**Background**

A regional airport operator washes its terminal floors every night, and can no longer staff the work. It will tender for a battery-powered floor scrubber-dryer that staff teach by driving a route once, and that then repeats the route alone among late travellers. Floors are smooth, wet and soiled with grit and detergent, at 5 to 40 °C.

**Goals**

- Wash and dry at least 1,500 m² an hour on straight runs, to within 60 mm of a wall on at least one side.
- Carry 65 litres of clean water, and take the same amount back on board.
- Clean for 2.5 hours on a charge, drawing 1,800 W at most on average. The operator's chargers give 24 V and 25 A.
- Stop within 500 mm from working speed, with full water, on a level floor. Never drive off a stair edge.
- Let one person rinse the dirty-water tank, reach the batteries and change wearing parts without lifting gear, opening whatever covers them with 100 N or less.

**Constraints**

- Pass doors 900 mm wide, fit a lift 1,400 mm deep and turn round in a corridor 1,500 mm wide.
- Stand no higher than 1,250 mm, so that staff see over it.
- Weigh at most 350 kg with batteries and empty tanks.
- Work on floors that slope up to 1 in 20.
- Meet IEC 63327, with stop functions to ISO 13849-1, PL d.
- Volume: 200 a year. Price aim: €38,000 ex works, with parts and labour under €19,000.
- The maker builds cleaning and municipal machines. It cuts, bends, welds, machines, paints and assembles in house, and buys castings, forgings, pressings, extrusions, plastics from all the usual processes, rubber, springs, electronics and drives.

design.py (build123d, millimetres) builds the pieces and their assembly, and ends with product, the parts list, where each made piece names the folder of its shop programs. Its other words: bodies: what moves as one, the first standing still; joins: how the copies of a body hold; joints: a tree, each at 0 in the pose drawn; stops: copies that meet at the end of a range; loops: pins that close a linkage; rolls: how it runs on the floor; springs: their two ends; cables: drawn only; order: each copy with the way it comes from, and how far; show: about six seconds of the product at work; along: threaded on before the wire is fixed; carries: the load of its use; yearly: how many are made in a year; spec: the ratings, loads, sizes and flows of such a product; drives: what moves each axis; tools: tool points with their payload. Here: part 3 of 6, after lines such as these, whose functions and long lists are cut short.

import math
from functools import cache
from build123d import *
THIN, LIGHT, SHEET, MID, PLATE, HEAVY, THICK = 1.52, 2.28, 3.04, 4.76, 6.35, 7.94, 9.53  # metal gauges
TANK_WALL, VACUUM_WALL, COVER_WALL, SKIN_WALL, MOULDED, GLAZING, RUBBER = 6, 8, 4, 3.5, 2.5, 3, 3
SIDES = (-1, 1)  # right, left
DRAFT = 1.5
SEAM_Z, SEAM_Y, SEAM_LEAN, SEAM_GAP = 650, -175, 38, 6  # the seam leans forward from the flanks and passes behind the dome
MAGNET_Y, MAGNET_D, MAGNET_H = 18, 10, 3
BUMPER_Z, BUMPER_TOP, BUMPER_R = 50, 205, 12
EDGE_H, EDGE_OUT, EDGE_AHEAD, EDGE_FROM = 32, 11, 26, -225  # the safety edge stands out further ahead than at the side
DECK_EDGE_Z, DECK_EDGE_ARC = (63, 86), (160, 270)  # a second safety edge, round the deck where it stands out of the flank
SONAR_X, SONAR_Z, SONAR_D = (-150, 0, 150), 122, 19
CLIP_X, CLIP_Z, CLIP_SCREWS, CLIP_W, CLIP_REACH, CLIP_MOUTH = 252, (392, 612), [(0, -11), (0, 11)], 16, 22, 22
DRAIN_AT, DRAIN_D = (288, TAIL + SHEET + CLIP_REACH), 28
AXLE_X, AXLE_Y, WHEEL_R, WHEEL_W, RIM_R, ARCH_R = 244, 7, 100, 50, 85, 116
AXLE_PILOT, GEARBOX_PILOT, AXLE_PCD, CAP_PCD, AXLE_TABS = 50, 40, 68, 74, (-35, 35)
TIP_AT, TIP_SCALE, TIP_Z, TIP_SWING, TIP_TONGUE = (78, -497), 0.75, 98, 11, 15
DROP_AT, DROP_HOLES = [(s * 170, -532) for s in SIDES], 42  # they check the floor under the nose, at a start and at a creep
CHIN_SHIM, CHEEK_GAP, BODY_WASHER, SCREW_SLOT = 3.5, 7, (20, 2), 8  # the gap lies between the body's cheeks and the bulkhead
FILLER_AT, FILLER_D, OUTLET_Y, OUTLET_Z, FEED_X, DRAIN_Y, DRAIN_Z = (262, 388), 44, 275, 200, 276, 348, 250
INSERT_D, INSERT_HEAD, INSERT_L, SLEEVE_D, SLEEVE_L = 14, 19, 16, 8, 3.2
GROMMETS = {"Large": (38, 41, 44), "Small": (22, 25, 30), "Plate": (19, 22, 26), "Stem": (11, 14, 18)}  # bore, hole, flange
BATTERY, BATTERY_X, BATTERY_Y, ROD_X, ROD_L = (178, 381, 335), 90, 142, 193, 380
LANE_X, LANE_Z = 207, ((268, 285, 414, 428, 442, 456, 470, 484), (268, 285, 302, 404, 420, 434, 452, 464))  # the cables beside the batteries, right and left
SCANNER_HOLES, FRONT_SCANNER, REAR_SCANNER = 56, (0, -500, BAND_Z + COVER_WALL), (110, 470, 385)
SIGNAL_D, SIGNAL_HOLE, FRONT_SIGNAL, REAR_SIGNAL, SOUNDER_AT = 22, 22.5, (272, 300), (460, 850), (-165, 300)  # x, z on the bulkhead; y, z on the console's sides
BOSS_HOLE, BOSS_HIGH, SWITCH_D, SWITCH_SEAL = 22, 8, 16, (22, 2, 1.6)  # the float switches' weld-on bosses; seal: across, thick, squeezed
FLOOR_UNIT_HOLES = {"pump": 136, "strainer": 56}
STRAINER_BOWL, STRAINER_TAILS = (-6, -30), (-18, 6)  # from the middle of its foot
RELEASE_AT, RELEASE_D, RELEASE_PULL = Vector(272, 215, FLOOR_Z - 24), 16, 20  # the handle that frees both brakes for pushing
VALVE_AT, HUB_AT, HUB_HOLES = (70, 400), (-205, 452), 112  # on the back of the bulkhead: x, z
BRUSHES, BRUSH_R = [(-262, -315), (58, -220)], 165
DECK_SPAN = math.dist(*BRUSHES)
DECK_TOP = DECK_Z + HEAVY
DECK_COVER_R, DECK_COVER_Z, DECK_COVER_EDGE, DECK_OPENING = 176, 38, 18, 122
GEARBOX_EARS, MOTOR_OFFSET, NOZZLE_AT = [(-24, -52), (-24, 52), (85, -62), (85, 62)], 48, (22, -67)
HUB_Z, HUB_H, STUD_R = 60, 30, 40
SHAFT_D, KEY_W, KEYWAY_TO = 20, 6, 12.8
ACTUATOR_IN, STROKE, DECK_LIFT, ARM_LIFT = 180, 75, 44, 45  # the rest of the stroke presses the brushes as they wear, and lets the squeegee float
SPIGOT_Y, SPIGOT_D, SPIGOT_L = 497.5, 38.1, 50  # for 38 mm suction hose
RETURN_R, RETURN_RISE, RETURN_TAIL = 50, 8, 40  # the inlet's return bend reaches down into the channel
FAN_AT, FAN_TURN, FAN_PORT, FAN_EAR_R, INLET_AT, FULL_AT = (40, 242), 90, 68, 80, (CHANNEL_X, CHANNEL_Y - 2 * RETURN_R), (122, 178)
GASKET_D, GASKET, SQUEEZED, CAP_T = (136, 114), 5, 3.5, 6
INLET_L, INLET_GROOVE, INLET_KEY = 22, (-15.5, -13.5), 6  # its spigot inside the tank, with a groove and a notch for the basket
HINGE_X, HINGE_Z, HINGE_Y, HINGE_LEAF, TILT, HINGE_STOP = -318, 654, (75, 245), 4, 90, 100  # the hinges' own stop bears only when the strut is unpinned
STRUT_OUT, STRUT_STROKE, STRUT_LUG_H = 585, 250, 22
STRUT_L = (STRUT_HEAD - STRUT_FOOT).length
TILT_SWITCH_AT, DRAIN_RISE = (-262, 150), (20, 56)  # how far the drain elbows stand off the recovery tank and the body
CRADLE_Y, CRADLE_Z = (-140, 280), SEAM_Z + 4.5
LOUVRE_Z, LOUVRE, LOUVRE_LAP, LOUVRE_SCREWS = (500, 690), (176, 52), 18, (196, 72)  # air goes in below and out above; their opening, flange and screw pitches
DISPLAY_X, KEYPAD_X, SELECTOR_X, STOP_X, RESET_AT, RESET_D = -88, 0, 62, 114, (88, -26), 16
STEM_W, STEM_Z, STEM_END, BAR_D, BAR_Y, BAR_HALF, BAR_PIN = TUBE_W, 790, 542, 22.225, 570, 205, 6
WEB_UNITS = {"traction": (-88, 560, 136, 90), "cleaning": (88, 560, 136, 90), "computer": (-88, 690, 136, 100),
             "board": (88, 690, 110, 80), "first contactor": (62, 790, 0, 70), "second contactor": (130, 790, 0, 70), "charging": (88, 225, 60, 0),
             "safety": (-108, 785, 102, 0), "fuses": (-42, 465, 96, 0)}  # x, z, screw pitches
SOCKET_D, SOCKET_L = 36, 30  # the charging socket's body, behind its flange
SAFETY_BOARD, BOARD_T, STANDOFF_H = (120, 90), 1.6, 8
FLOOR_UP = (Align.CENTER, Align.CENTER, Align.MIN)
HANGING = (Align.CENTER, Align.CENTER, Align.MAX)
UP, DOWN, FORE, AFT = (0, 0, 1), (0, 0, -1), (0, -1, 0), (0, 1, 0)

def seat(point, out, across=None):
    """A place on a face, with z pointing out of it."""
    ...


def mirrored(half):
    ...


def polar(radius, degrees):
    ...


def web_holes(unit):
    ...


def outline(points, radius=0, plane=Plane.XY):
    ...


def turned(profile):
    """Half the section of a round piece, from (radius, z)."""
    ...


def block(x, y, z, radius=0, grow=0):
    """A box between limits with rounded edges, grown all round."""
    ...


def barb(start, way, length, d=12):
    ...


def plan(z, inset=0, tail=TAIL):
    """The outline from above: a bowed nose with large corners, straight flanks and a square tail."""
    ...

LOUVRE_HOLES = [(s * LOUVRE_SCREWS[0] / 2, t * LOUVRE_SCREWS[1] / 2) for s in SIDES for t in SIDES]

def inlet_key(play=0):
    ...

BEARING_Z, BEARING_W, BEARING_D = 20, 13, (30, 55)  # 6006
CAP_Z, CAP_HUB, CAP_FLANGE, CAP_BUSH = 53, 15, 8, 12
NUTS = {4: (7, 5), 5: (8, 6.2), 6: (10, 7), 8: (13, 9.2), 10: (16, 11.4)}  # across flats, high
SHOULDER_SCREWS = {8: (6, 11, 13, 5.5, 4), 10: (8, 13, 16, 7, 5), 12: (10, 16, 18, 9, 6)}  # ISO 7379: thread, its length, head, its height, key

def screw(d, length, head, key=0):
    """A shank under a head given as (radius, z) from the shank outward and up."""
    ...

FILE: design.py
def make_countersunk_screw():
    return screw(6, 12, [(3, -3.72), (6.72, 0)], 4)


def make_pan_screw(d, length):
    return screw(d, length, [(d / 2, 0), (2.75, 0), (2.75, 1.2), (1.7, 2.4)])


def make_hexagon_bolt(d, length):
    with BuildPart() as bolt:
        Cylinder(d / 2, length, align=HANGING)
        with BuildSketch():
            RegularPolygon(NUTS[d][0] / 2, 6, major_radius=False)
        extrude(amount={6: 4, 8: 5.3}[d])
    return bolt.part


@cache
def make_shoulder_screw(d, length):
    thread, reach, head, high, key = SHOULDER_SCREWS[d]
    return screw(thread, reach, [(thread / 2, 0), (d / 2 - 0.02, 0), (d / 2 - 0.02, length), (head / 2, length), (head / 2, length + high - 0.6), (head / 2 - 0.6, length + high)], key)


@cache
def make_lock_nut(d):
    flats, high = NUTS[d]
    with BuildPart() as nut:
        with BuildSketch():
            RegularPolygon(flats / 2, 6, major_radius=False)
        extrude(amount=0.74 * high)
        Cylinder(0.46 * flats, high, align=FLOOR_UP)
        Hole(d / 2)
    return nut.part


@cache
def make_nut(d, high):
    with BuildPart() as nut:
        with BuildSketch():
            RegularPolygon(NUTS[d][0] / 2, 6, major_radius=False)
            Circle(d / 2, mode=Mode.SUBTRACT)
        extrude(amount=high)
    return nut.part


def ring(bore, outside, z0, z1):
    with BuildPart() as piece:
        revolve(turned([(bore / 2, z0), (outside / 2, z0), (outside / 2, z1), (bore / 2, z1)]), Axis.Z)
    return piece.part


def revolved(profile):
    with BuildPart() as piece:
        revolve(turned(profile), Axis.Z)
    return piece.part


def make_hub_washer():
    return ring(8.4, 30, 0, 2)


def make_body_washer():
    return ring(6.4, BODY_WASHER[0], 0, BODY_WASHER[1])


def make_e_clip():
    with BuildPart() as clip:
        add(ring(5, 11, 0, 0.7))
        add(block((0, 6), (-2.05, 2.05), (0, 1)), mode=Mode.SUBTRACT)
    return clip.part


def make_circlip():
    with BuildPart() as clip:
        add(ring(28.6, 36, 0, 1.5))
        add(block((0, 20), (-1, 1), (0, 2)), mode=Mode.SUBTRACT)
    return clip.part


@cache
def make_flanged_bush(d):
    return revolved([(d / 2 + 0.02, 1), (d / 2 + 4, 1), (d / 2 + 4, 0), (d / 2 + 1.03, 0), (d / 2 + 1.03, -7.4), (d / 2 + 0.6, -8), (d / 2 + 0.02, -8)])


def make_insert_plug():
    """Its conical head is spun into a countersink, and melts in there."""
    r, head = INSERT_D / 2, INSERT_HEAD / 2
    return revolved([(4.5, -0.3), (head - 0.3, -0.3), (r, r - head), (r, -INSERT_L), (0, -INSERT_L), (0, 2 - INSERT_L), (4.5, 2 - INSERT_L)])


def make_insert():
    return ring(6, 9, 2 - INSERT_L, 0)


def make_key(length):
    """DIN 6885 B, lying in its shaft's seat."""
    with BuildPart() as key:
        with BuildSketch(Plane.YZ.offset(SHAFT_D / 2 - 3.5)):
            Rectangle(KEY_W, length)
        extrude(amount=KEY_W)
    return key.part


def make_rod():
    return revolved([(0, 0), (4, 0), (4, -ROD_L), (0, -ROD_L)])


def make_hatch_pin():
    return revolved([(0, 0), (1.5, 0), (1.5, 60), (0, 60)])


def make_spring_pin():
    r = BAR_PIN / 2 + 0.03
    with BuildPart() as pin:
        revolve(turned([(1.8, -16), (r - 0.4, -16), (r, -15), (r, 15), (r - 0.4, 16), (1.8, 16)]), Axis.Z)
        add(block((0, 4), (-0.2, 0.2), (-20, 20)), mode=Mode.SUBTRACT)
    return pin.part


def make_sleeve(length=SLEEVE_L):
    return ring(6.3, SLEEVE_D, 0, length)


def make_chin_shim():
    return ring(6.6, 22, 0, CHIN_SHIM)


def make_magnet():
    return revolved([(0, 0), (MAGNET_D / 2, 0), (MAGNET_D / 2, MAGNET_H), (0, MAGNET_H)])


def make_coupling_bush():
    return revolved([(4, 2), (8, 2), (8, 0), (CAP_BUSH / 2 + 0.05, 0), (CAP_BUSH / 2 + 0.05, 0.2 - CAP_FLANGE), (4, 0.2 - CAP_FLANGE)])


CLIP_STRIP = 0.8


def make_hose_clip():
    """A sprung C with flared lips, out of which the hose pulls by hand; z stands out of its seat, and the hose runs along y."""
    r, t, lip = DRAIN_D / 2, CLIP_STRIP, CLIP_MOUTH / 2
    waist = CLIP_REACH + math.sqrt(r**2 - lip**2)
    with BuildPart() as clip:
        with BuildSketch(Plane.XZ):
            Rectangle(15, CLIP_REACH, align=(Align.CENTER, Align.MIN))
            with Locations((0, CLIP_REACH)):
                Circle(r + t)
                Circle(r, mode=Mode.SUBTRACT)
            add(outline(mirrored([(lip + t + 0.2, waist), (lip + t + 4.2, waist + 7)])))
            add(outline(mirrored([(7.5 - t, t), (7.5 - t, CLIP_REACH), (lip, waist), (lip + 4, waist + 7), (lip + 4, waist + 9)])), mode=Mode.SUBTRACT)
        extrude(amount=CLIP_W / 2, both=True)
        Hole(2.75, 2)
    return clip.part


def make_cable_clip():
    """It grips an upright rod and carries a cable past it."""
    with BuildPart() as clip:
        add([ring(8, 12, -4, 4), block((5, 9), (-3, 3), (-2, 2)), seat((LANE_X - ROD_X, 0, 0), AFT) * ring(10, 11.8, -4, 4)])
    return clip.part

@cache
def make_grommet(size, wall):
    bore, hole, flange = (d / 2 for d in GROMMETS[size])
    return revolved([(bore, 1.5), (flange, 1.5), (flange, 0), (hole, 0), (hole, -wall), (flange, -wall), (hole, -wall - 1.5), (bore, -wall - 1.5)])


def make_rubber_foot():
    return revolved([(0, 0), (10, 0), (8.4, SEAM_Z - CRADLE_Z), (0, SEAM_Z - CRADLE_Z)])


def make_standoff():
    with BuildPart() as standoff:
        with BuildSketch():
            RegularPolygon(2.75, 6, major_radius=False)
        extrude(amount=STANDOFF_H)
        Cylinder(1.5, 5, align=HANGING)
        with Locations((0, 0, STANDOFF_H)):
            Hole(1.5, 6)
    return standoff.part


def make_star_knob(d, across):
    with BuildPart() as knob:
        Cylinder(d / 2, 20, align=HANGING)
        Cylinder(0.22 * across, 0.35 * across, align=FLOOR_UP)
        with BuildSketch(Plane.XY.offset(0.35 * across)):
            Circle(across / 2)
            with PolarLocations(0.58 * across, 6):
                Circle(0.18 * across, mode=Mode.SUBTRACT)
        extrude(amount=0.27 * across)
    return knob.part


def make_bearing_inner_ring():
    return revolved([(15, 0.6), (15.6, 0), (19.2, 0), (19.2, BEARING_W), (15.6, BEARING_W), (15, BEARING_W - 0.6)])


def make_bearing_outer_ring():
    w = BEARING_W
    return revolved([(19.25, 0.6), (24, 0.6), (24, 0), (26.9, 0), (27.5, 0.6), (27.5, w - 0.6), (26.9, w), (24, w), (24, w - 0.6), (19.25, w - 0.6)])




def make_tyre():
    with BuildPart() as tyre:
        add(ring(2 * RIM_R + 0.1, 2 * WHEEL_R, 16, 16 + WHEEL_W))
        fillet(tyre.edges().filter_by(GeomType.CIRCLE).group_by(SortBy.RADIUS)[-1], 6)
    return tyre.part


def make_wheel_gearbox():
    with BuildPart() as gearbox:
        revolve(turned([(10.1, -2.5), (GEARBOX_PILOT / 2 - 0.5, -2.5), (GEARBOX_PILOT / 2, -3), (GEARBOX_PILOT / 2, -HEAVY), (44, -HEAVY), (44, -28), (41, -30), (41, -70), (44, -72), (44, -80), (0, -80), (0, -45), (10.1, -45)]), Axis.Z)
        with Locations((0, 0, -HEAVY)):
            with PolarLocations(AXLE_PCD / 2, 4, 45):
                Hole(3, 17)
    return gearbox.part


def make_wheel_motor():
    with BuildPart() as motor:
        revolve(turned([(0, -80), (40, -80), (40, -182), (38, -185), (0, -185)]), Axis.Z)
        add(block((-52, -30), (-14, 14), (-180, -145), 3))  # terminal box
    return motor.part


def make_wheel_brake():
    with BuildPart() as brake:
        revolve(turned([(0, -185), (36, -185), (36, -190), (28, -190), (28, -195), (36, -195), (36, -214), (0, -214)]), Axis.Z)
        add(block((-56, -30), (-4, 4), (-206, -202)))  # hand release
    return brake.part


def make_wheel_encoder():
    return revolved([(0, -214), (26, -214), (26, -228), (22, -232), (0, -232)])


def make_wheel_shaft():
    with BuildPart() as shaft:
        revolve(turned([(0, -45), (SHAFT_D / 2, -45), (SHAFT_D / 2, CAP_Z + CAP_HUB), (SHAFT_D / 2 - 1, CAP_Z + CAP_HUB + 1), (0, CAP_Z + CAP_HUB + 1)]), Axis.Z)
        add(Pos(0, 0, CAP_Z + CAP_HUB / 2) * make_key(14), mode=Mode.SUBTRACT)
    return shaft.part


def make_brush_gearbox():
    with BuildPart() as gearbox:
        with BuildSketch():
            for (x, y), centre in zip(GEARBOX_EARS, (0, 0, MOTOR_OFFSET, MOTOR_OFFSET)):
                with Locations(((x + centre) / 2, y / 2)):
                    SlotCenterToCenter(math.hypot(x - centre, y), 24, rotation=math.degrees(math.atan2(y, x - centre)))
            with Locations(*GEARBOX_EARS):
                Circle(4.5, mode=Mode.SUBTRACT)
        extrude(amount=12)
        with BuildSketch():
            Circle(36)
            with Locations((MOTOR_OFFSET, 0)):
                Circle(55)
            add(outline([(-14, -33), (26, -50), (26, 50), (-14, 33)]))
        extrude(amount=62)
        Cylinder(25, 6, align=HANGING)  # pilot and lip seal
        with Locations((0, 0, -6)):
            Cylinder(13.1, 50, align=FLOOR_UP, mode=Mode.SUBTRACT)
    return gearbox.part


def make_brush_motor():
    with BuildPart() as motor:
        with Locations((MOTOR_OFFSET, 0, 62)):
            Cylinder(50, 140, align=FLOOR_UP)
        with Locations((MOTOR_OFFSET, 0, 202)):
            Cylinder(52, 30, align=FLOOR_UP)
        chamfer(motor.edges().group_by(Axis.Z)[-1], 5)
        with Locations((MOTOR_OFFSET, 0, 218)):
            with PolarLocations(52, 12, 15):
                Box(8, 7, 22, mode=Mode.SUBTRACT)  # vents of the cowl
        add(block((MOTOR_OFFSET - 16, MOTOR_OFFSET + 16), (40, 62), (160, 196), 3))  # terminal box
    return motor.part


def make_brush_shaft():
    top = HUB_Z + HUB_H - DECK_TOP
    with BuildPart() as shaft:
        revolve(turned([(0, 44), (13, 44), (13, top), (SHAFT_D / 2, top), (SHAFT_D / 2, top - HUB_H + 0.5), (4, top - HUB_H + 0.5), (4, top - 12), (0, top - 12)]), Axis.Z)
        add(Pos(0, 0, top - HUB_H / 2) * make_key(20), mode=Mode.SUBTRACT)
    return shaft.part


BRUSH_TWIST = 28


def make_brush_back():
    with BuildPart() as back:
        revolve(turned([(20, HUB_Z), (60, HUB_Z), (63, 52), (78, 52), (82, HUB_Z), (92, HUB_Z), (156, 48), (156, 36), (58, 36), (58, 50), (20, 50)]), Axis.Z)
        with PolarLocations(70, 6):
            Hole(6)  # from the gutter to the floor
        with BuildSketch(Plane.XY.offset(50)):
            for k in range(3):  # keyholes that lock either way round
                with BuildLine(mode=Mode.PRIVATE) as way:
                    CenterArc((0, 0), STUD_R, 120 * k, 2 * BRUSH_TWIST)
                SlotArc(way.edge(), 8.4)
                with Locations(polar(STUD_R, 120 * k + BRUSH_TWIST)):
                    Circle(7)
        extrude(amount=11, mode=Mode.SUBTRACT)
        with Locations((0, 0, 55)):
            for angle in (6, 2 * BRUSH_TWIST - 6):
                with PolarLocations(STUD_R + 5.5, 3, angle):
                    Cylinder(2, 9)  # sprung nibs behind the studs
    return back.part


def make_bristles():
    with BuildPart() as bristles:
        revolve(turned([(84, 0), (BRUSH_R, 0), (154, 36), (88, 36)]), Axis.Z)
        with Locations((0, 0, 14)):
            with PolarLocations(125, 18):
                Box(100, 5, 32, mode=Mode.SUBTRACT)
    return bristles.part


def make_actuator_housing():
    """The rear pin lies along y through the origin, and the rod runs toward +z."""
    with BuildPart() as housing:
        with BuildSketch(Plane.XY.offset(14)):
            with Locations((-19, 0)):
                SlotCenterToCenter(38, 44)
        extrude(amount=30)
        fillet(housing.edges().group_by(Axis.Z)[0] + housing.edges().group_by(Axis.Z)[-1], 2.5)
        add(block((-10, 10), (-10, 10), (0, 15)))
        with Locations(seat((0, 0, 0), AFT)):
            Cylinder(10, 20)
            Hole(3.2, 20)
        with Locations((-34, 0, 3)):
            Cylinder(5, 12, align=FLOOR_UP)  # cable gland
        revolve(turned([(0, 44), (16.5, 44), (16.5, ACTUATOR_IN - 31), (18, ACTUATOR_IN - 31), (18, ACTUATOR_IN - 17), (0, ACTUATOR_IN - 17)]), Axis.Z)
        with Locations((0, 0, 44)):
            Cylinder(10.15, ACTUATOR_IN, align=FLOOR_UP, mode=Mode.SUBTRACT)
    return housing.part


def make_actuator_motor():
    with BuildPart() as motor:
        with Locations((-38, 0, 44)):
            Cylinder(17, 58, align=FLOOR_UP)
        fillet(motor.edges().group_by(Axis.Z)[-1], 3)
    return motor.part


def make_actuator_rod():
    with BuildPart() as rod:
        revolve(turned([(0, 44), (10, 44), (10, ACTUATOR_IN + 8), (8, ACTUATOR_IN + 10), (0, ACTUATOR_IN + 10)]), Axis.Z)
        with Locations(seat((0, 0, ACTUATOR_IN), AFT)):
            Hole(3.2, 20)
    return rod.part


def make_battery():
    w, l, h = BATTERY
    with BuildPart() as battery:
        add(block((-w / 2, w / 2), (-l / 2, l / 2), (0, h - 26), 4))
        add(block((-w / 2, w / 2), (-l / 2, l / 2), (h - 30, h), 4))
        with Locations(*[(0, s * y, h) for s in SIDES for y in (45, 95, 145)]):
            Cylinder(15, 14, align=FLOOR_UP)  # cell caps
        with Locations((45, 163, h), (-45, -163, h)):
            Cylinder(10, 26, align=FLOOR_UP)  # posts
    return battery.part


def footed(foot, holes, case, radius=3):
    """A case on a foot 4 thick with holes for M5."""
    with BuildPart() as unit:
        add(block(*[(-v / 2, v / 2) for v in case[:2]], (0, case[2]), radius))
        with BuildSketch():
            RectangleRounded(*foot, 4)
            with Locations(*holes):
                Circle(2.75, mode=Mode.SUBTRACT)
        extrude(amount=4)
    return unit.part


def web_unit(unit, foot, case):
    x, z = WEB_UNITS[unit][:2]
    return footed(foot, [(u - x, v - z) for u, v in web_holes(unit)], case)


def pair(pitch):
    return [(s * pitch / 2, 0) for s in SIDES]


def make_motor_driver():
    with BuildPart() as driver:
        add(web_unit("traction", (150, 106), (122, 104, 36)))
        with Locations((0, -36, 36)):
            with GridLocations(20, 0, 6, 1):
                Cylinder(5, 10, align=FLOOR_UP)  # power studs
        add(block((-40, 40), (26, 42), (35, 46)))  # keyed socket
    return driver.part


VACUUM_STUDS = (-30, -10, 10, 30)  # supply of the small outputs, supply of the suction motor's, and its two cores


def make_cleaning_driver():
    with BuildPart() as driver:
        add(web_unit("cleaning", (150, 106), (122, 104, 36)))
        with Locations(*[(20 * k - 50, -36, 36) for k in range(6)], *[(x, -4, 36) for x in VACUUM_STUDS]):
            Cylinder(5, 10, align=FLOOR_UP)  # power studs
        add([block((-40, 8), (26, 42), (35, 46)), block((20, 40), (26, 42), (35, 46))])  # keyed sockets: actuators, pump and valve; CAN
    return driver.part


def make_safety_controller():
    with BuildPart() as controller:
        add(web_unit("safety", (116, 60), (90, 58, 40)))
        add([block((-42, 42), (y - 6, y + 6), (39, 48)) for y in (-18, 18)])  # keyed plug-in terminals
    return controller.part


BRANCHES = (-30, -10, 10, 30)


def make_fuse_block():
    with BuildPart() as fuses:
        add(web_unit("fuses", (110, 50), (84, 48, 26)))
        with Locations((0, -14, 26), *[(x, 14, 26) for x in BRANCHES]):
            Cylinder(4, 8, align=FLOOR_UP)
    return fuses.part


def make_computer():
    with BuildPart() as computer:
        add(web_unit("computer", (150, 118), (122, 116, 48)))
        with Locations((0, 0, 48)):
            with GridLocations(12, 0, 9, 1):
                Box(6, 120, 16, mode=Mode.SUBTRACT)  # fins
    return computer.part


FUSE_STUDS = (28, 50, 72)  # control, charging, drives


def make_fuse_holder():
    """It clamps on the battery's post, whose top is the origin."""
    with BuildPart() as holder:
        add(block((-15, 84), (-13, 13), (-11, 10), 2))
        add(barb((0, 0, 10), UP, 9, 26))  # isolating knob
        Cylinder(10, 12, align=HANGING, mode=Mode.SUBTRACT)
        add([barb((x, 0, 10), UP, 8, 10) for x in FUSE_STUDS])
    return holder.part


def make_contactor():
    with BuildPart() as contactor:
        add(web_unit("first contactor", (44, 84), (44, 54, 50)))
        with Locations(*[(0, y, 50) for y, _ in pair(28)]):
            Cylinder(5, 10, align=FLOOR_UP)
    return contactor.part


def make_charging_socket():
    with BuildPart() as inlet:
        add(web_unit("charging", (74, 46), (46, 44, 22)))
        Cylinder(SOCKET_D / 2, SOCKET_L, align=HANGING)
        with BuildSketch(Plane.XY.offset(22)):
            with Locations(*pair(16)):
                RectangleRounded(14, 16, 2)
            with Locations((0, 10)):
                Rectangle(30, 6)  # keys the plug
        extrude(amount=-18, mode=Mode.SUBTRACT)
    return inlet.part


def make_socket_cap():
    with BuildPart() as cap:
        add([block((-25, 25), (-24, 24), (4, 25), 4), block((-8, 8), (20, 38), (22, 25))])  # with a tab to pull
        add([block((-22.8, 22.8), (-21.8, 21.8), (-5, 22), 2.8), block((-30, 30), (-30, 30), (0, 9))], mode=Mode.SUBTRACT)
    return cap.part


def make_louvre():
    """Its slats overlap and slope out toward +y, which is down."""
    (w, h), high, pitch = LOUVRE, 15, LOUVRE[1] / 4
    with BuildPart() as louvre:
        with BuildSketch():
            RectangleRounded(w + 2 * LOUVRE_LAP, h + 2 * LOUVRE_LAP, 8)
            with Locations(*LOUVRE_HOLES):
                Circle(2.25, mode=Mode.SUBTRACT)
        extrude(amount=MOULDED)
        add(block((-w / 2 - 2, w / 2 + 2), (-h / 2 - 2, h / 2 + 2), (0, high)))
        for y in (k * pitch - h / 2 for k in range(4)):
            air = [(y, -1), (y + pitch - 2, -1), (y + pitch - 2, 1), (y + 2 * pitch, high + 1), (y + pitch + 2, high + 1), (y, 1)]
            extrude(outline(air, plane=Plane.YZ), w / 2, both=True, mode=Mode.SUBTRACT)
    return louvre.part


def make_signal_lamp():
    r = SIGNAL_D / 2
    return revolved([(0, 14), (9, 12.5), (15, 8), (17, 3), (19, 3), (19, 0), (r, 0), (r, -14), (6, -14), (6, -20), (0, -20)])


def make_sounder():
    r = SIGNAL_D / 2
    with BuildPart() as sounder:
        revolve(turned([(0, 8), (13, 8), (15, 6), (15, 0), (r, 0), (r, -14), (9, -14), (9, -26), (0, -26)]), Axis.Z)
        with Locations((0, 0, 8)):
            with PolarLocations(7, 6):
                Hole(1.5, 5)
    return sounder.part


def make_signal_nut():
    with BuildPart() as nut:
        with BuildSketch():
            RegularPolygon(13.5, 6, major_radius=False)
            Circle(SIGNAL_D / 2, mode=Mode.SUBTRACT)
        extrude(amount=5)
    return nut.part


def make_sensor_hub():
    with BuildPart() as hub:
        add(footed((126, 56), pair(HUB_HOLES), (100, 54, 22)))
        with Locations((0, 0, 22)):
            with GridLocations(17, 17, 6, 3):
                Cylinder(5, 6, align=FLOOR_UP)  # M8 sockets
    return hub.part


def make_pump():
    with BuildPart() as pump:
        add(footed((150, 50), pair(FLOOR_UNIT_HOLES["pump"]), (116, 44, 14)))
        add(barb((-10, 0, 40), (1, 0, 0), 66, 58))
        add(block((-58, -8), (-30, 30), (10, 72), 6))
        add([barb((-33, y, 70), UP, 22) for y in (-15, 15)])
    return pump.part


def make_strainer():
    """It hangs from its foot at z = 0. The cock shuts the inlet, and the bowl unscrews downward."""
    x, y = STRAINER_BOWL
    with BuildPart() as strainer:
        add([block((-34, 34), (-12, 12), (-4, 0)), block((x - 21, x + 21), (y - 16, -8), (-24, 0), 3)])
        add(Pos(x, y) * revolved([(0, -22), (19, -22), (19, -70), (15, -80), (0, -80)]))
        add([barb((tail, y, -1), UP, 21) for tail in STRAINER_TAILS])
        add([barb((x + 20, y, -12), (1, 0, 0), 10), block((x + 27, x + 32), (y - 4, y + 4), (-42, -6), 1)])  # cock
        with Locations(*pair(FLOOR_UNIT_HOLES["strainer"])):
            Hole(2.75)
    return strainer.part


def make_drop_sensor():
    with BuildPart() as sensor:
        add(footed((54, 22), pair(DROP_HOLES), (28, 20, 26)))
        add(barb((0, 0, 26), UP, 3))  # lens
    return sensor.part


def make_tilt_switch():
    return block((-12, 12), (-20, 20), (0, 14), 2)


def make_reset_button():
    r = RESET_D / 2
    return revolved([(0, 1.5), (6, 2), (9, 2), (9.5, 0), (r, 0), *catch(r, LIGHT), (r, -20), (0, -20)])


def make_release_body():
    r = RELEASE_D / 2
    return revolved([(4.1, 6), (11, 6), (11, 0), (r, 0), *catch(r, MID), (r, -20), (r - 0.4, -20), (r - 0.4, -22), (r, -22), (r, -42), (0, -42), (0, -34), (4.1, -34)])


def make_release_contacts():
    """The block snaps into the groove of the handle's body; the stem forces both contacts open as it starts out."""
    r = RELEASE_D / 2
    with BuildPart() as contacts:
        add(block((-40, 12), (-12, 12), (-36, -16), 2))
        revolve(turned([(0, -37), (r, -37), (r, -22), (r - 0.4, -22), (r - 0.4, -21), (r, -20), (r, -15), (0, -15)]), Axis.Z, mode=Mode.SUBTRACT)
    return contacts.part


def make_release_knob():
    return revolved([(0, -34), (4, -34), (4, 20), (16, 24), (16, 30), (12, 33), (0, 33)])


def strut_eye(z):
    return seat((0, 0, z), AFT) * ring(8.1, 18, -4.8, 4.8)


STRUT_IN, STRUT_GUIDE = 24, 20  # from the rod's eye to the tube when it is right in; the guide in the tube's mouth


def make_strut_rod():
    """The lower eye is the origin, and the strut runs toward +z. Right out, the piston meets the guide, and the locking sleeve tips under the tube's end."""
    mouth = STRUT_IN + STRUT_STROKE
    piston = mouth + STRUT_GUIDE
    with BuildPart() as rod:
        add([strut_eye(0), revolved([(0, 6), (4, 6), (4, piston), (7.4, piston), (7.4, piston + 8), (0, piston + 8)])])
        add(revolved([(3, 12), (11, 12), (11, mouth - 1), (9.6, mouth - 1), (9.6, 16), (3, 16)]))
    return rod.part


def make_strut_tube():
    mouth, top = STRUT_IN + STRUT_L + STRUT_STROKE - STRUT_OUT, STRUT_L - 22
    with BuildPart() as tube:
        add(revolved([(4.05, mouth), (9, mouth), (9, top), (4, top + 3), (4, STRUT_L - 6), (0, STRUT_L - 6), (0, top - 2), (7.5, top - 2), (7.5, mouth + STRUT_GUIDE), (4.05, mouth + STRUT_GUIDE)]))
        add(strut_eye(STRUT_L))
    return tube.part


def make_water_valve():
    with BuildPart() as valve:
        add(footed((70, 30), pair(56), (40, 28, 30)))
        add(barb((0, 0, 30), UP, 34, 30))  # coil
        add([barb((x, y, 17), (0, y, 0), 20) for x, y in ((0, 13), (-10, -13), (10, -13))])
    return valve.part


def catch(r, wall):
    """The barb that snaps in behind a wall, as (radius, z) from the wall inward."""
    return [(r, -wall - 0.15), (r + 0.4, -wall - 0.15), (r, -wall - 2.5)]


def make_nozzle():
    return revolved([(3, -16), (5, -16), *catch(5, HEAVY)[::-1], (5, 0), (8, 0), (8, 8), (6, 8), (6, 28), (3, 28)])


def elbow(plug, d, rise, tail=34):
    with BuildPart() as fitting:
        add([barb((0, 0, -8), UP, 8, plug), barb((0, 0, 0), UP, 3, plug + 10), barb((0, 0, 0), UP, rise + d / 2 + 1, d + 3), barb((0, 0, rise), (1, 0, 0), tail, d)])
        add([barb((0, 0, -8), UP, 8 + rise + d / 2 - 2, d - 3), barb((0, 0, rise), (1, 0, 0), tail, d - 5)], mode=Mode.SUBTRACT)
    return fitting.part


def make_outlet_elbow():
    return elbow(16, 12, 15)


def make_drain_elbow():
    return elbow(25, 23, DRAIN_RISE[1])


def make_sump_elbow():
    return elbow(25, 23, DRAIN_RISE[0])


def make_suction_elbow():
    """A return bend: the hose comes straight up the channel onto its tail."""
    r, bore, (g0, g1) = SPIGOT_D / 2, SPIGOT_D / 2 - 1.5, INLET_GROOVE
    with BuildPart() as fitting:
        revolve(turned([(bore, -INLET_L), (r - 0.6, -INLET_L), (r, 1.5 - INLET_L), (r, g0 - 1), (r - 0.5, g0), (r - 0.5, g1), (r, g1 + 1), (r, 0), (r + 5, 0), (r + 5, 3), (r, 3),
                        (r, RETURN_RISE), (bore, RETURN_RISE)]), Axis.Z)
        with BuildSketch(Plane.XY.offset(RETURN_RISE)):
            Circle(r)
            Circle(bore, mode=Mode.SUBTRACT)
        revolve(axis=Axis((RETURN_R, 0, RETURN_RISE), AFT), revolution_arc=180)
        add(Pos(2 * RETURN_R, 0) * ring(2 * bore, SPIGOT_D, -RETURN_TAIL, RETURN_RISE))
        add(Rot(0, 0, 180) * inlet_key(), mode=Mode.SUBTRACT)
    return fitting.part


EXHAUST_RISE = 50


def make_exhaust_elbow():
    with BuildPart() as fitting:
        add(elbow(SPIGOT_D, SPIGOT_D, EXHAUST_RISE, 62))
        revolve(turned([*catch(SPIGOT_D / 2, COVER_WALL), (SPIGOT_D / 2 - 1.5, -COVER_WALL - 2.5), (SPIGOT_D / 2 - 1.5, -COVER_WALL - 0.15)]), Axis.Z)
    return fitting.part


def make_switch_boss():
    """Welded on the tank's outside, so that the wall's thickness doesn't count. The seal lies in its recess."""
    r, floor = SWITCH_D / 2, BOSS_HIGH - SWITCH_SEAL[2]
    return revolved([(r, -6), (BOSS_HOLE / 2 - 0.5, -6), (BOSS_HOLE / 2, -5.5), (BOSS_HOLE / 2, 0), (17, 0), (17, 3), (15, BOSS_HIGH), (12.5, BOSS_HIGH), (12.5, floor), (r, floor)])


def make_switch_seal():
    across, thick, squeezed = SWITCH_SEAL
    return ring(SWITCH_D, across, -squeezed, thick - squeezed)


def make_level_switch(reach):
    """It screws into its boss from outside, until its flange bears."""
    r = SWITCH_D / 2
    with BuildPart() as switch:
        revolve(turned([(0, 12), (4, 12), (5, 2), (14.5, 2), (14.5, 0), (r, 0), (r, -13), (3, -15), (3, 38 - reach), (6.8, 36 - reach), (6.8, -reach), (0, -reach)]), Axis.Z)
        with BuildSketch(Plane.XY.offset(2)):
            RegularPolygon(9.5, 6, major_radius=False)
        extrude(amount=6)
    return switch.part


def make_drain_cuff():
    r = DRAIN_D / 2 + 0.2
    return revolved([(0, 64), (15, 64), (19, 60), (19, 36), (17, 36), (17, 0), (r, 0), (r, -56), (r - 3, -56), (r - 3, 36), (0, 36)])


def make_filler_neck():
    r = FILLER_D / 2
    with BuildPart() as neck:
        revolve(turned([(0, -60), (r - 5, -60), (r, -6), (r, 0), (30, 0), (30, 3), (25, 3), (25, 22), (r - 2, 22), (r - 2, -6), (r - 7, -58), (0, -58)]), Axis.Z)
        with Locations((0, 0, -35)):
            with PolarLocations(r - 3, 10):
                Box(10, 5, 42, mode=Mode.SUBTRACT)  # strainer
    return neck.part


def make_filler_cap():
    with BuildPart() as cap:
        revolve(turned([(25, 6), (29, 6), (29, 24), (27, 26), (0, 26), (0, 22), (25, 22)]), Axis.Z)
        with PolarLocations(31, 12):
            Cylinder(3.5, 60, mode=Mode.SUBTRACT)
    return cap.part


def make_suction_motor():
    with BuildPart() as motor:
        revolve(turned([(0, SQUEEZED), (70, SQUEEZED), (72, 8), (72, 62), (66, 68), (42, 72), (42, 122), (34, 132), (0, 132)]), Axis.Z)
        add(barb((45, 0, 38), FORE, 95, 38))  # exhaust horn
        with PolarLocations(FAN_EAR_R, 3, 30):
            Cylinder(9, 10, align=FLOOR_UP)
            with Locations((-10, 0, 5)):
                Box(20, 16, 5, align=FLOOR_UP)
            Hole(3.3, 12)
        add([barb((0, 0, 0), UP, 30, 44), barb((0, 0, 12), UP, 46, 130), barb((45, 0, 38), FORE, 95, 32)], mode=Mode.SUBTRACT)
    return motor.part


SILENCER_L, SILENCER_TAIL = 65, 30


def make_silencer():
    """Its outlet is bent toward -y, so that the exhaust hose hangs straight down."""
    with BuildPart() as silencer:
        revolve(turned([(18.4, 0), (22, 0), (28, 22), (28, SILENCER_L - 8), (19, SILENCER_L - 4), (19, SILENCER_L), (16, SILENCER_L), (16, 20), (18.4, 20)]), Axis.Z)
        with BuildSketch(Plane.XY.offset(SILENCER_L)):
            Circle(19)
            Circle(16, mode=Mode.SUBTRACT)
        revolve(axis=Axis((0, -RETURN_R, SILENCER_L), (1, 0, 0)), revolution_arc=90)
        add(seat((0, -RETURN_R, SILENCER_L + RETURN_R), FORE) * ring(32, 38, 0, SILENCER_TAIL))
    return silencer.part


def make_float_seat():
    """Its flange is welded on the tank, inside the suction motor's gasket."""
    return revolved([(20, 3), (44, 3), (44, 0), (FAN_PORT / 2, 0), (FAN_PORT / 2, -7), (31, -11), (31, -26), (28.5, -26), (28.5, -6), (20, -3)])


def make_float_cage():
    """It pulls off its seat with the ball, and comes out through the tank's mouth."""
    with BuildPart() as cage:
        revolve(turned([(30.97, -12), (34, -12), (34, -110), (0, -110), (0, -107), (30.97, -107)]), Axis.Z)
        with Locations((0, 0, -64)):
            with PolarLocations(31, 8):
                Box(12, 12, 68, mode=Mode.SUBTRACT)
    return cage.part


def make_float_screen():
    """It keeps spray, foam and lint from the impeller."""
    with BuildPart() as screen:
        add(ring(67.94, 69.6, -110, -16))
        with Locations((0, 0, -64)):
            with PolarLocations(34, 48):
                Box(4, 2.2, 72, mode=Mode.SUBTRACT)
    return screen.part


def make_float_ball():
    with BuildPart() as ball:
        with Locations((0, 0, -107 + 26)):
            Sphere(26)
    return ball.part


def make_scanner():
    """It hangs from its face at z = 0; the beam leaves the lower, round part."""
    with BuildPart() as scanner:
        add(block((-40, 40), (-40, 40), (-46, 0), 5))
        revolve(turned([(0, -46), (36, -46), (30, -90), (26, -95), (0, -95)]), Axis.Z)
        with Locations(*pair(SCANNER_HOLES)):
            Hole(2.5, 10)
    return scanner.part


def make_sonar():
    return revolved([(0, 1.2), (7.5, 1.2), (8, 2.5), (12, 2.5), (13, 0), (SONAR_D / 2, 0), *catch(SONAR_D / 2, COVER_WALL + 0.1), (SONAR_D / 2, -20), (4, -24), (0, -24)])


def make_eye_sensor():
    return revolved([(0, 9), (8, 8), (15, 5), (17, 9), (20, 9), (21, 0), (12, 0), (12, -22), (0, -22)])


def make_eye_nut():
    with BuildPart() as nut:
        with BuildSketch():
            RegularPolygon(15, 6, major_radius=False)
            Circle(12, mode=Mode.SUBTRACT)
        extrude(amount=5)
    return nut.part


def make_safety_edge():
    with BuildPart() as edge:
        extrude(Pos(0, EDGE_OUT - EDGE_AHEAD) * plan(BUMPER_Z, -EDGE_OUT, -280), EDGE_H, dir=UP)
        fillet(edge.edges().group_by(Axis.Z)[0] + edge.edges().group_by(Axis.Z)[-1], 8)
        extrude(plan(BUMPER_Z, -0.1, -280), 60, taper=DRAFT, mode=Mode.SUBTRACT)
        add(block((EDGE_FROM, 400), (-700, -440), (0, 200)), mode=Mode.INTERSECT)
    return edge.part


def make_deck_edge():
    wall = lambda z: DECK_COVER_R + 0.1 - (z - DECK_COVER_Z) * math.tan(math.radians(DRAFT))
    (z0, z1), (start, end) = DECK_EDGE_Z, DECK_EDGE_ARC
    section = turned([(wall(z0), z0), (wall(z0) + EDGE_OUT - 4, z0), (wall(z0) + EDGE_OUT, z0 + 5), (wall(z1) + EDGE_OUT, z1 - 5), (wall(z1) + EDGE_OUT - 4, z1), (wall(z1), z1)])
    with BuildPart() as edge:
        revolve(Pos(-DECK_SPAN / 2, 0) * Rot(0, 0, start) * section, Axis((-DECK_SPAN / 2, 0, 0), UP), end - start)
    return edge.part


def make_hinge_leaf():
    """The fixed half of a flush hinge with a stop; its pin is the y axis."""
    with BuildPart() as leaf:
        for y in ((-46, -22), (22, 46)):
            add([block((0, 50), y, (-HINGE_LEAF, 0)), block((4, 8), y, (-22, 0)), barb((0, y[0], 0), AFT, 24, 14)])
        add([block((4, 8), (-46, 46), (-22, -8)), barb((0, -46, 0), AFT, 92, 6)])
        with Locations(*[(36, s * 34) for s in SIDES]):
            CounterSinkHole(3.3, 6.72, 10, 90)
    return leaf.part


def make_hinge_flap():
    top = CRADLE_Z - HINGE_Z
    with BuildPart() as flap:
        add([block((0, 74), (-21.8, 21.8), (top - HINGE_LEAF, top)), barb((0, -21.8, 0), AFT, 43.6, 14)])
        add(block((-4, 4), (-21.8, 21.8), (-18, 0)).rotate(Axis.Y, HINGE_STOP))
        add([barb((x, 0, top), UP, 12, 6) for x in (36, 62)])
        add(barb((0, -30, 0), AFT, 60, 6.1), mode=Mode.SUBTRACT)
    return flap.part


def make_display():
    with BuildPart() as display:
        Box(88, 58, 20, align=HANGING)
        with BuildSketch():
            RectangleRounded(98, 68, 4)
        extrude(amount=3)
        add(block((-40, 40), (-25, 25), (2.4, 4)), mode=Mode.SUBTRACT)
    return display.part


def make_keypad():
    with BuildPart() as keypad:
        with BuildSketch():
            RectangleRounded(70, 76, 5)
        extrude(amount=1)
        with BuildSketch():
            with Locations(*[(x - 10, y + 13) for x, y in (polar(14, 90 * k) for k in range(4))], (24, 13), (-22, -24), (0, -24), (22, -24)):
                Circle(6.5)  # arrows, memory, brush, water, suction
        extrude(amount=2)
    return keypad.part


def make_thumb_stick():
    return revolved([(0, -14), (8, -14), *catch(8, MOULDED)[::-1], (8, 0), (12, 0), (10, 5), (4, 7), (4, 14), (9, 16), (9, 20), (0, 21)])


def make_grip():
    bore = BAR_D / 2 - 0.35  # stretched onto the bar
    return revolved([(bore, 0), (19, 0), (19, 5), (15, 8), (16.5, 65), (15, 125), (16, 134), (0, 134), (0, 130), (bore, 130)])


CASTOR_UNIT_D = 100  # wheel diameter
CASTOR_UNIT_W = 32  # tread width
CASTOR_UNIT_H = 128  # total height, floor to plate top
CASTOR_UNIT_PL = 100  # plate length
CASTOR_UNIT_PW = 85  # plate width
CASTOR_UNIT_PT = 3  # plate thickness
CASTOR_UNIT_HX = 80  # bolt holes apart, along the plate's length
CASTOR_UNIT_HY = 60  # bolt holes apart, along its width
CASTOR_UNIT_HOLE = 9  # bolt hole
CASTOR_UNIT_OFF = 38  # axle behind the swivel axis
CASTOR_UNIT_HUB = 44  # hub length, between the fork's legs
CASTOR_UNIT_AXLE = 10  # axle bolt
CASTOR_UNIT_T = 2.5  # fork sheet thickness
CASTOR_UNIT_RACE = 64  # diameter of the swivel bearing
CASTOR_UNIT_RH = 10  # height of the swivel bearing


def make_castor_unit_plate():
    with BuildPart() as plate:
        with Locations((0, 0, -CASTOR_UNIT_PT / 2)):
            Box(CASTOR_UNIT_PL, CASTOR_UNIT_PW, CASTOR_UNIT_PT)
        fillet(plate.edges().filter_by(Axis.Z), 2.5 * CASTOR_UNIT_PT)
        with GridLocations(CASTOR_UNIT_HX, CASTOR_UNIT_HY, 2, 2):
            Hole(CASTOR_UNIT_HOLE / 2)
        with Locations((0, 0, -CASTOR_UNIT_PT)):  # upper ball race
            Cone(0.36 * CASTOR_UNIT_RACE, 0.46 * CASTOR_UNIT_RACE, 0.45 * CASTOR_UNIT_RH, rotation=(180, 0, 0), align=(Align.CENTER, Align.CENTER, Align.MIN))
        floor = CASTOR_UNIT_PT + CASTOR_UNIT_RH + CASTOR_UNIT_T
        with Locations((0, 0, -(floor + CASTOR_UNIT_PT) / 2 - 0.2)):  # king pin, riveted under the fork
            Cylinder(CASTOR_UNIT_AXLE / 2 + 1, floor + 0.4 - CASTOR_UNIT_PT)
        with Locations((0, 0, -floor - 0.2)):
            Cone(0.8 * CASTOR_UNIT_AXLE + 1, 0.6 * CASTOR_UNIT_AXLE, 0.3 * CASTOR_UNIT_AXLE, rotation=(180, 0, 0), align=(Align.CENTER, Align.CENTER, Align.MIN))
        Cylinder(0.8 * CASTOR_UNIT_AXLE, CASTOR_UNIT_PT, mode=Mode.SUBTRACT)  # the pin's head lies sunk in the plate
    return plate.part


def make_castor_unit_fork():
    top, axle = -CASTOR_UNIT_PT - CASTOR_UNIT_RH, CASTOR_UNIT_D / 2 - CASTOR_UNIT_H
    with BuildPart() as fork:
        with BuildSketch(Plane.YZ):  # bent sheet: a crown and two legs
            with Locations((0, top - CASTOR_UNIT_H)):
                RectangleRounded(CASTOR_UNIT_HUB + 2 * CASTOR_UNIT_T, 2 * CASTOR_UNIT_H, 2.5 * CASTOR_UNIT_T)
                RectangleRounded(CASTOR_UNIT_HUB, 2 * CASTOR_UNIT_H - 2 * CASTOR_UNIT_T, 1.5 * CASTOR_UNIT_T, mode=Mode.SUBTRACT)
        extrude(amount=2 * CASTOR_UNIT_D, both=True)
        with BuildSketch(Plane.XZ):  # outline from the side
            with Locations((-CASTOR_UNIT_OFF, axle)):
                Circle(1.3 * CASTOR_UNIT_AXLE)
            with Locations((0, top - CASTOR_UNIT_RH / 2)):
                Rectangle(CASTOR_UNIT_RACE, CASTOR_UNIT_RH)
            make_hull()
        extrude(amount=CASTOR_UNIT_D, both=True, mode=Mode.INTERSECT)
        with Locations((0, 0, top)):  # lower ball race
            Cone(CASTOR_UNIT_RACE / 2, 0.46 * CASTOR_UNIT_RACE, 0.5 * CASTOR_UNIT_RH, align=(Align.CENTER, Align.CENTER, Align.MIN))
        with Locations((0, 0, top)):
            Cylinder(CASTOR_UNIT_AXLE / 2 + 1.1, 3 * CASTOR_UNIT_RH, mode=Mode.SUBTRACT)
        with Locations(Location((-CASTOR_UNIT_OFF, 0, axle), (90, 0, 0))):
            Cylinder(CASTOR_UNIT_AXLE / 2, CASTOR_UNIT_HUB + 2 * CASTOR_UNIT_T + 1.6 * CASTOR_UNIT_AXLE)
        for side in (-1, 1):  # bolt head and nut
            with BuildSketch(Plane((-CASTOR_UNIT_OFF, side * (CASTOR_UNIT_HUB / 2 + CASTOR_UNIT_T), axle), (1, 0, 0), (0, side, 0))):
                RegularPolygon(0.8 * CASTOR_UNIT_AXLE, 6, major_radius=False)
            extrude(amount=0.65 * CASTOR_UNIT_AXLE)
    return fork.part


def make_castor_unit_wheel():
    with BuildPart() as wheel:
        with Locations(Location((-CASTOR_UNIT_OFF, 0, CASTOR_UNIT_D / 2 - CASTOR_UNIT_H), (90, 0, 0))):
            Cylinder(CASTOR_UNIT_D / 2, CASTOR_UNIT_W)
        fillet(wheel.edges().filter_by(GeomType.CIRCLE), 0.16 * CASTOR_UNIT_W)
        for side in (-1, 1):
            with Locations(Location((-CASTOR_UNIT_OFF, side * CASTOR_UNIT_W / 2, CASTOR_UNIT_D / 2 - CASTOR_UNIT_H), (90, 0, 0))):
                Cylinder(0.38 * CASTOR_UNIT_D, 0.06 * CASTOR_UNIT_W, mode=Mode.SUBTRACT)  # the rim lies in from the tread
                Cylinder(0.33 * CASTOR_UNIT_D, 0.6 * CASTOR_UNIT_W, mode=Mode.SUBTRACT)
        with Locations(Location((-CASTOR_UNIT_OFF, 0, CASTOR_UNIT_D / 2 - CASTOR_UNIT_H), (90, 0, 0))):
            Cylinder(0.9 * CASTOR_UNIT_AXLE + 2, CASTOR_UNIT_HUB - 0.4)
            Cylinder(CASTOR_UNIT_AXLE / 2 + 0.1, 2 * CASTOR_UNIT_HUB, mode=Mode.SUBTRACT)
    return wheel.part


def make_nose_castor_plate():
    return scale(make_castor_unit_plate(), TIP_SCALE, about=(0, 0, 0))


def make_nose_castor_fork():
    return scale(make_castor_unit_fork(), TIP_SCALE, about=(0, 0, 0))


def make_nose_castor_wheel():
    return scale(make_castor_unit_wheel(), TIP_SCALE, about=(0, 0, 0))


EMERGENCY_STOP_D = 22  # threaded body in the hole
EMERGENCY_STOP_COLLAR = 29.5  # collar diameter
EMERGENCY_STOP_COLLAR_H = 11  # collar height
EMERGENCY_STOP_HEAD = 40  # mushroom head diameter
EMERGENCY_STOP_HEAD_H = 19  # head height
EMERGENCY_STOP_RISE = 39  # head's top above the panel, without a key
EMERGENCY_STOP_TRAVEL = 5  # travel to the latch
EMERGENCY_STOP_KEY_D = 0  # lock barrel in the head, 0 for twist release
EMERGENCY_STOP_PANEL = LIGHT  # panel thickness that it is drawn for

EMERGENCY_STOP_MAX_PANEL = 5  # thickest panel
EMERGENCY_STOP_NUT = 29  # fixing ring diameter
EMERGENCY_STOP_NUT_H = 6  # fixing ring height
EMERGENCY_STOP_DEEP = 47  # depth behind the panel's front, without solder tabs
EMERGENCY_STOP_BLOCK_W = 10  # width of one contact block
EMERGENCY_STOP_BLOCK_L = 38  # length of the contact blocks
EMERGENCY_STOP_BLOCKS = 2  # contact blocks side by side
EMERGENCY_STOP_SCREW = 5.5  # head of a terminal screw, turned from behind (0: solder tabs)
EMERGENCY_STOP_TERM_W = 0  # solder tab's width (0: screw terminals)
EMERGENCY_STOP_TERM_T = 0  # solder tab's thickness
EMERGENCY_STOP_TERM_L = 0  # solder tab's length


def make_emergency_stop_body():
    with BuildPart() as body:
        Cylinder(EMERGENCY_STOP_COLLAR / 2, EMERGENCY_STOP_COLLAR_H, align=(Align.CENTER, Align.CENTER, Align.MIN))
        fillet(body.edges().group_by(Axis.Z)[-1], 1.2)
        Cylinder(EMERGENCY_STOP_D / 2, EMERGENCY_STOP_MAX_PANEL + EMERGENCY_STOP_NUT_H + 2, rotation=(180, 0, 0), align=(Align.CENTER, Align.CENTER, Align.MIN))
        with Locations((0, 0, EMERGENCY_STOP_COLLAR_H)):
            Cylinder(0.41 * EMERGENCY_STOP_D + 0.15, 2 * EMERGENCY_STOP_TRAVEL + 2, mode=Mode.SUBTRACT)  # the head's stem slides here
    return body.part


def make_emergency_stop_head():
    with BuildPart() as head:
        with Locations((0, 0, EMERGENCY_STOP_RISE - EMERGENCY_STOP_HEAD_H / 2)):
            Cylinder(EMERGENCY_STOP_HEAD / 2, EMERGENCY_STOP_HEAD_H)
        fillet(head.edges().group_by(Axis.Z)[-1], 0.5 * EMERGENCY_STOP_HEAD_H)
        fillet(head.edges().group_by(Axis.Z)[0], 1.5)
        with Locations((0, 0, EMERGENCY_STOP_COLLAR_H - 0.8)):
            Cylinder(0.41 * EMERGENCY_STOP_D, EMERGENCY_STOP_RISE - EMERGENCY_STOP_COLLAR_H - 2, align=(Align.CENTER, Align.CENTER, Align.MIN))
        if EMERGENCY_STOP_KEY_D:
            with Locations((0, 0, EMERGENCY_STOP_RISE - 1)):
                Cylinder(EMERGENCY_STOP_KEY_D / 2, 5, align=(Align.CENTER, Align.CENTER, Align.MIN))
            with Locations((0, 0, EMERGENCY_STOP_RISE + 4)):
                Box(2, 0.55 * EMERGENCY_STOP_KEY_D, 6, mode=Mode.SUBTRACT)  # keyway
        else:
            with BuildSketch(Plane.XY.offset(EMERGENCY_STOP_RISE)):  # arrows that show the way to turn
                for a in (0, 120, 240):
                    SlotArc(CenterArc((0, 0), 0.19 * EMERGENCY_STOP_HEAD, a, 60), 0.035 * EMERGENCY_STOP_HEAD)
                    with Locations(Location((0.19 * EMERGENCY_STOP_HEAD * math.cos(math.radians(a)), 0.19 * EMERGENCY_STOP_HEAD * math.sin(math.radians(a)), 0), (0, 0, a + 30))):
                        RegularPolygon(0.07 * EMERGENCY_STOP_HEAD, 3)
            extrude(amount=-0.7, mode=Mode.SUBTRACT)
    return head.part


def make_emergency_stop_nut():
    with BuildPart() as nut:
        with Locations((0, 0, -EMERGENCY_STOP_PANEL - EMERGENCY_STOP_NUT_H / 2)):
            Cylinder(EMERGENCY_STOP_NUT / 2, EMERGENCY_STOP_NUT_H)
            with PolarLocations(EMERGENCY_STOP_NUT / 2, 12):
                Cylinder(0.05 * EMERGENCY_STOP_NUT, EMERGENCY_STOP_NUT_H, mode=Mode.SUBTRACT)
            Cylinder(EMERGENCY_STOP_D / 2, EMERGENCY_STOP_NUT_H, mode=Mode.SUBTRACT)
    return nut.part


def make_emergency_stop_contacts():
    top = -EMERGENCY_STOP_MAX_PANEL - EMERGENCY_STOP_NUT_H - 2
    with BuildPart() as contacts:
        with Locations((0, 0, top - 3)):
            Box(EMERGENCY_STOP_COLLAR, EMERGENCY_STOP_COLLAR, 6)  # coupling on the body's end
        fillet(contacts.edges().filter_by(Axis.Z), 2)
        with Locations((0, 0, (top - 6 - EMERGENCY_STOP_DEEP) / 2)):
            with GridLocations(EMERGENCY_STOP_BLOCK_W, 0, EMERGENCY_STOP_BLOCKS, 1):
                Box(EMERGENCY_STOP_BLOCK_W - 0.3, EMERGENCY_STOP_BLOCK_L, EMERGENCY_STOP_DEEP + top - 6)
        if EMERGENCY_STOP_SCREW:
            with GridLocations(EMERGENCY_STOP_BLOCK_W, EMERGENCY_STOP_BLOCK_L, EMERGENCY_STOP_BLOCKS, 2):
                with Locations((0, 0, 8 - EMERGENCY_STOP_DEEP)):
                    Box(4.5, 12, 4.5, mode=Mode.SUBTRACT)  # the wire goes in at the block's end
            with GridLocations(EMERGENCY_STOP_BLOCK_W, EMERGENCY_STOP_BLOCK_L - 10, EMERGENCY_STOP_BLOCKS, 2):
                with Locations((0, 0, -EMERGENCY_STOP_DEEP)):
                    Cylinder(EMERGENCY_STOP_SCREW / 2 + 0.5, 6, mode=Mode.SUBTRACT)
                with Locations((0, 0, 2.2 - EMERGENCY_STOP_DEEP)):
                    Cylinder(EMERGENCY_STOP_SCREW / 2, 2.4)  # terminal screw, sunk
                with Locations((0, 0, 1 - EMERGENCY_STOP_DEEP)):
                    Box(EMERGENCY_STOP_SCREW, 1, 1.6, mode=Mode.SUBTRACT)
        else:
            with Locations((0, 0, -EMERGENCY_STOP_DEEP - EMERGENCY_STOP_TERM_L / 2)):
                with GridLocations(EMERGENCY_STOP_BLOCK_W, EMERGENCY_STOP_BLOCK_L - 1.6 * EMERGENCY_STOP_TERM_W, EMERGENCY_STOP_BLOCKS, 2):
                    Box(EMERGENCY_STOP_TERM_W, EMERGENCY_STOP_TERM_T, EMERGENCY_STOP_TERM_L)
    return contacts.part


KEY_SELECTOR_SWITCH_BEZEL = 30  # bezel diameter
KEY_SELECTOR_SWITCH_RIM = 9  # bezel height above the panel
KEY_SELECTOR_SWITCH_FACE = 19  # diameter of the turning part in the bezel
KEY_SELECTOR_SWITCH_TALL = 42  # highest point above the panel
KEY_SELECTOR_SWITCH_DRAWN = 0
KEY_SELECTOR_SWITCH_PANEL = LIGHT  # panel thickness that the nut is drawn for
KEY_SELECTOR_SWITCH_BLOCKS = 2  # contact blocks, side by side
KEY_SELECTOR_SWITCH_DEPTH = 45  # depth behind the panel's front, without wires


def make_key_selector_switch_head():
    with BuildPart() as head:
        with Locations((0, 0, KEY_SELECTOR_SWITCH_RIM / 2)):
            Cylinder(KEY_SELECTOR_SWITCH_BEZEL / 2, KEY_SELECTOR_SWITCH_RIM)
        chamfer(head.edges().group_by(Axis.Z)[-1], 1.5)
        with Locations((0, 0, -8)):
            Cylinder(11, 16)  # M22 barrel through the panel
        with Locations((0, 11.5, -0.4 * KEY_SELECTOR_SWITCH_PANEL)):
            Box(3, 2.4, 0.8 * KEY_SELECTOR_SWITCH_PANEL)  # lug that sits in the hole's notch
        with Locations((0, 0, KEY_SELECTOR_SWITCH_RIM / 2 + 1)):
            Cylinder(KEY_SELECTOR_SWITCH_FACE / 2 + 0.15, KEY_SELECTOR_SWITCH_RIM - 2, mode=Mode.SUBTRACT)  # pocket for the turning part
        with Locations((0, 0, -9)):
            Cylinder(8, 14, mode=Mode.SUBTRACT)
        revolve(turned([(10.6, -14.6), (12, -14.6), (12, -13.4), (10.6, -13.4)]), mode=Mode.SUBTRACT)  # groove for the carrier's catch
    return head.part


def make_key_selector_switch_nut():
    with BuildPart() as nut:
        with Locations((0, 0, -KEY_SELECTOR_SWITCH_PANEL - 2.5)):
            Cylinder(14.3, 5)
            Cylinder(11, 5, mode=Mode.SUBTRACT)
            with PolarLocations(14.6, 12):
                Cylinder(1.2, 5, mode=Mode.SUBTRACT)  # grips for the ring spanner
    return nut.part


def make_key_selector_switch_lock():
    with BuildPart() as lock:
        with Locations((0, 0, KEY_SELECTOR_SWITCH_RIM / 2 + 1.75)):
            Cylinder(KEY_SELECTOR_SWITCH_FACE / 2, KEY_SELECTOR_SWITCH_RIM - 0.5)
        chamfer(lock.edges().group_by(Axis.Z)[-1], 0.6)
        with Locations((0, 0, (KEY_SELECTOR_SWITCH_RIM + KEY_SELECTOR_SWITCH_TALL) / 2 - 6)):
            Box(2, 8, KEY_SELECTOR_SWITCH_TALL - KEY_SELECTOR_SWITCH_RIM - 12)  # the key's blade
        with BuildSketch(Plane.YZ):
            with Locations((0, KEY_SELECTOR_SWITCH_TALL - 10)):
                RectangleRounded(24, 20, 7)
            with Locations((0, KEY_SELECTOR_SWITCH_TALL - 5)):
                Circle(2.5, mode=Mode.SUBTRACT)  # for a key ring
        extrude(amount=1, both=True)
    return lock.part.rotate(Axis.Z, KEY_SELECTOR_SWITCH_DRAWN)
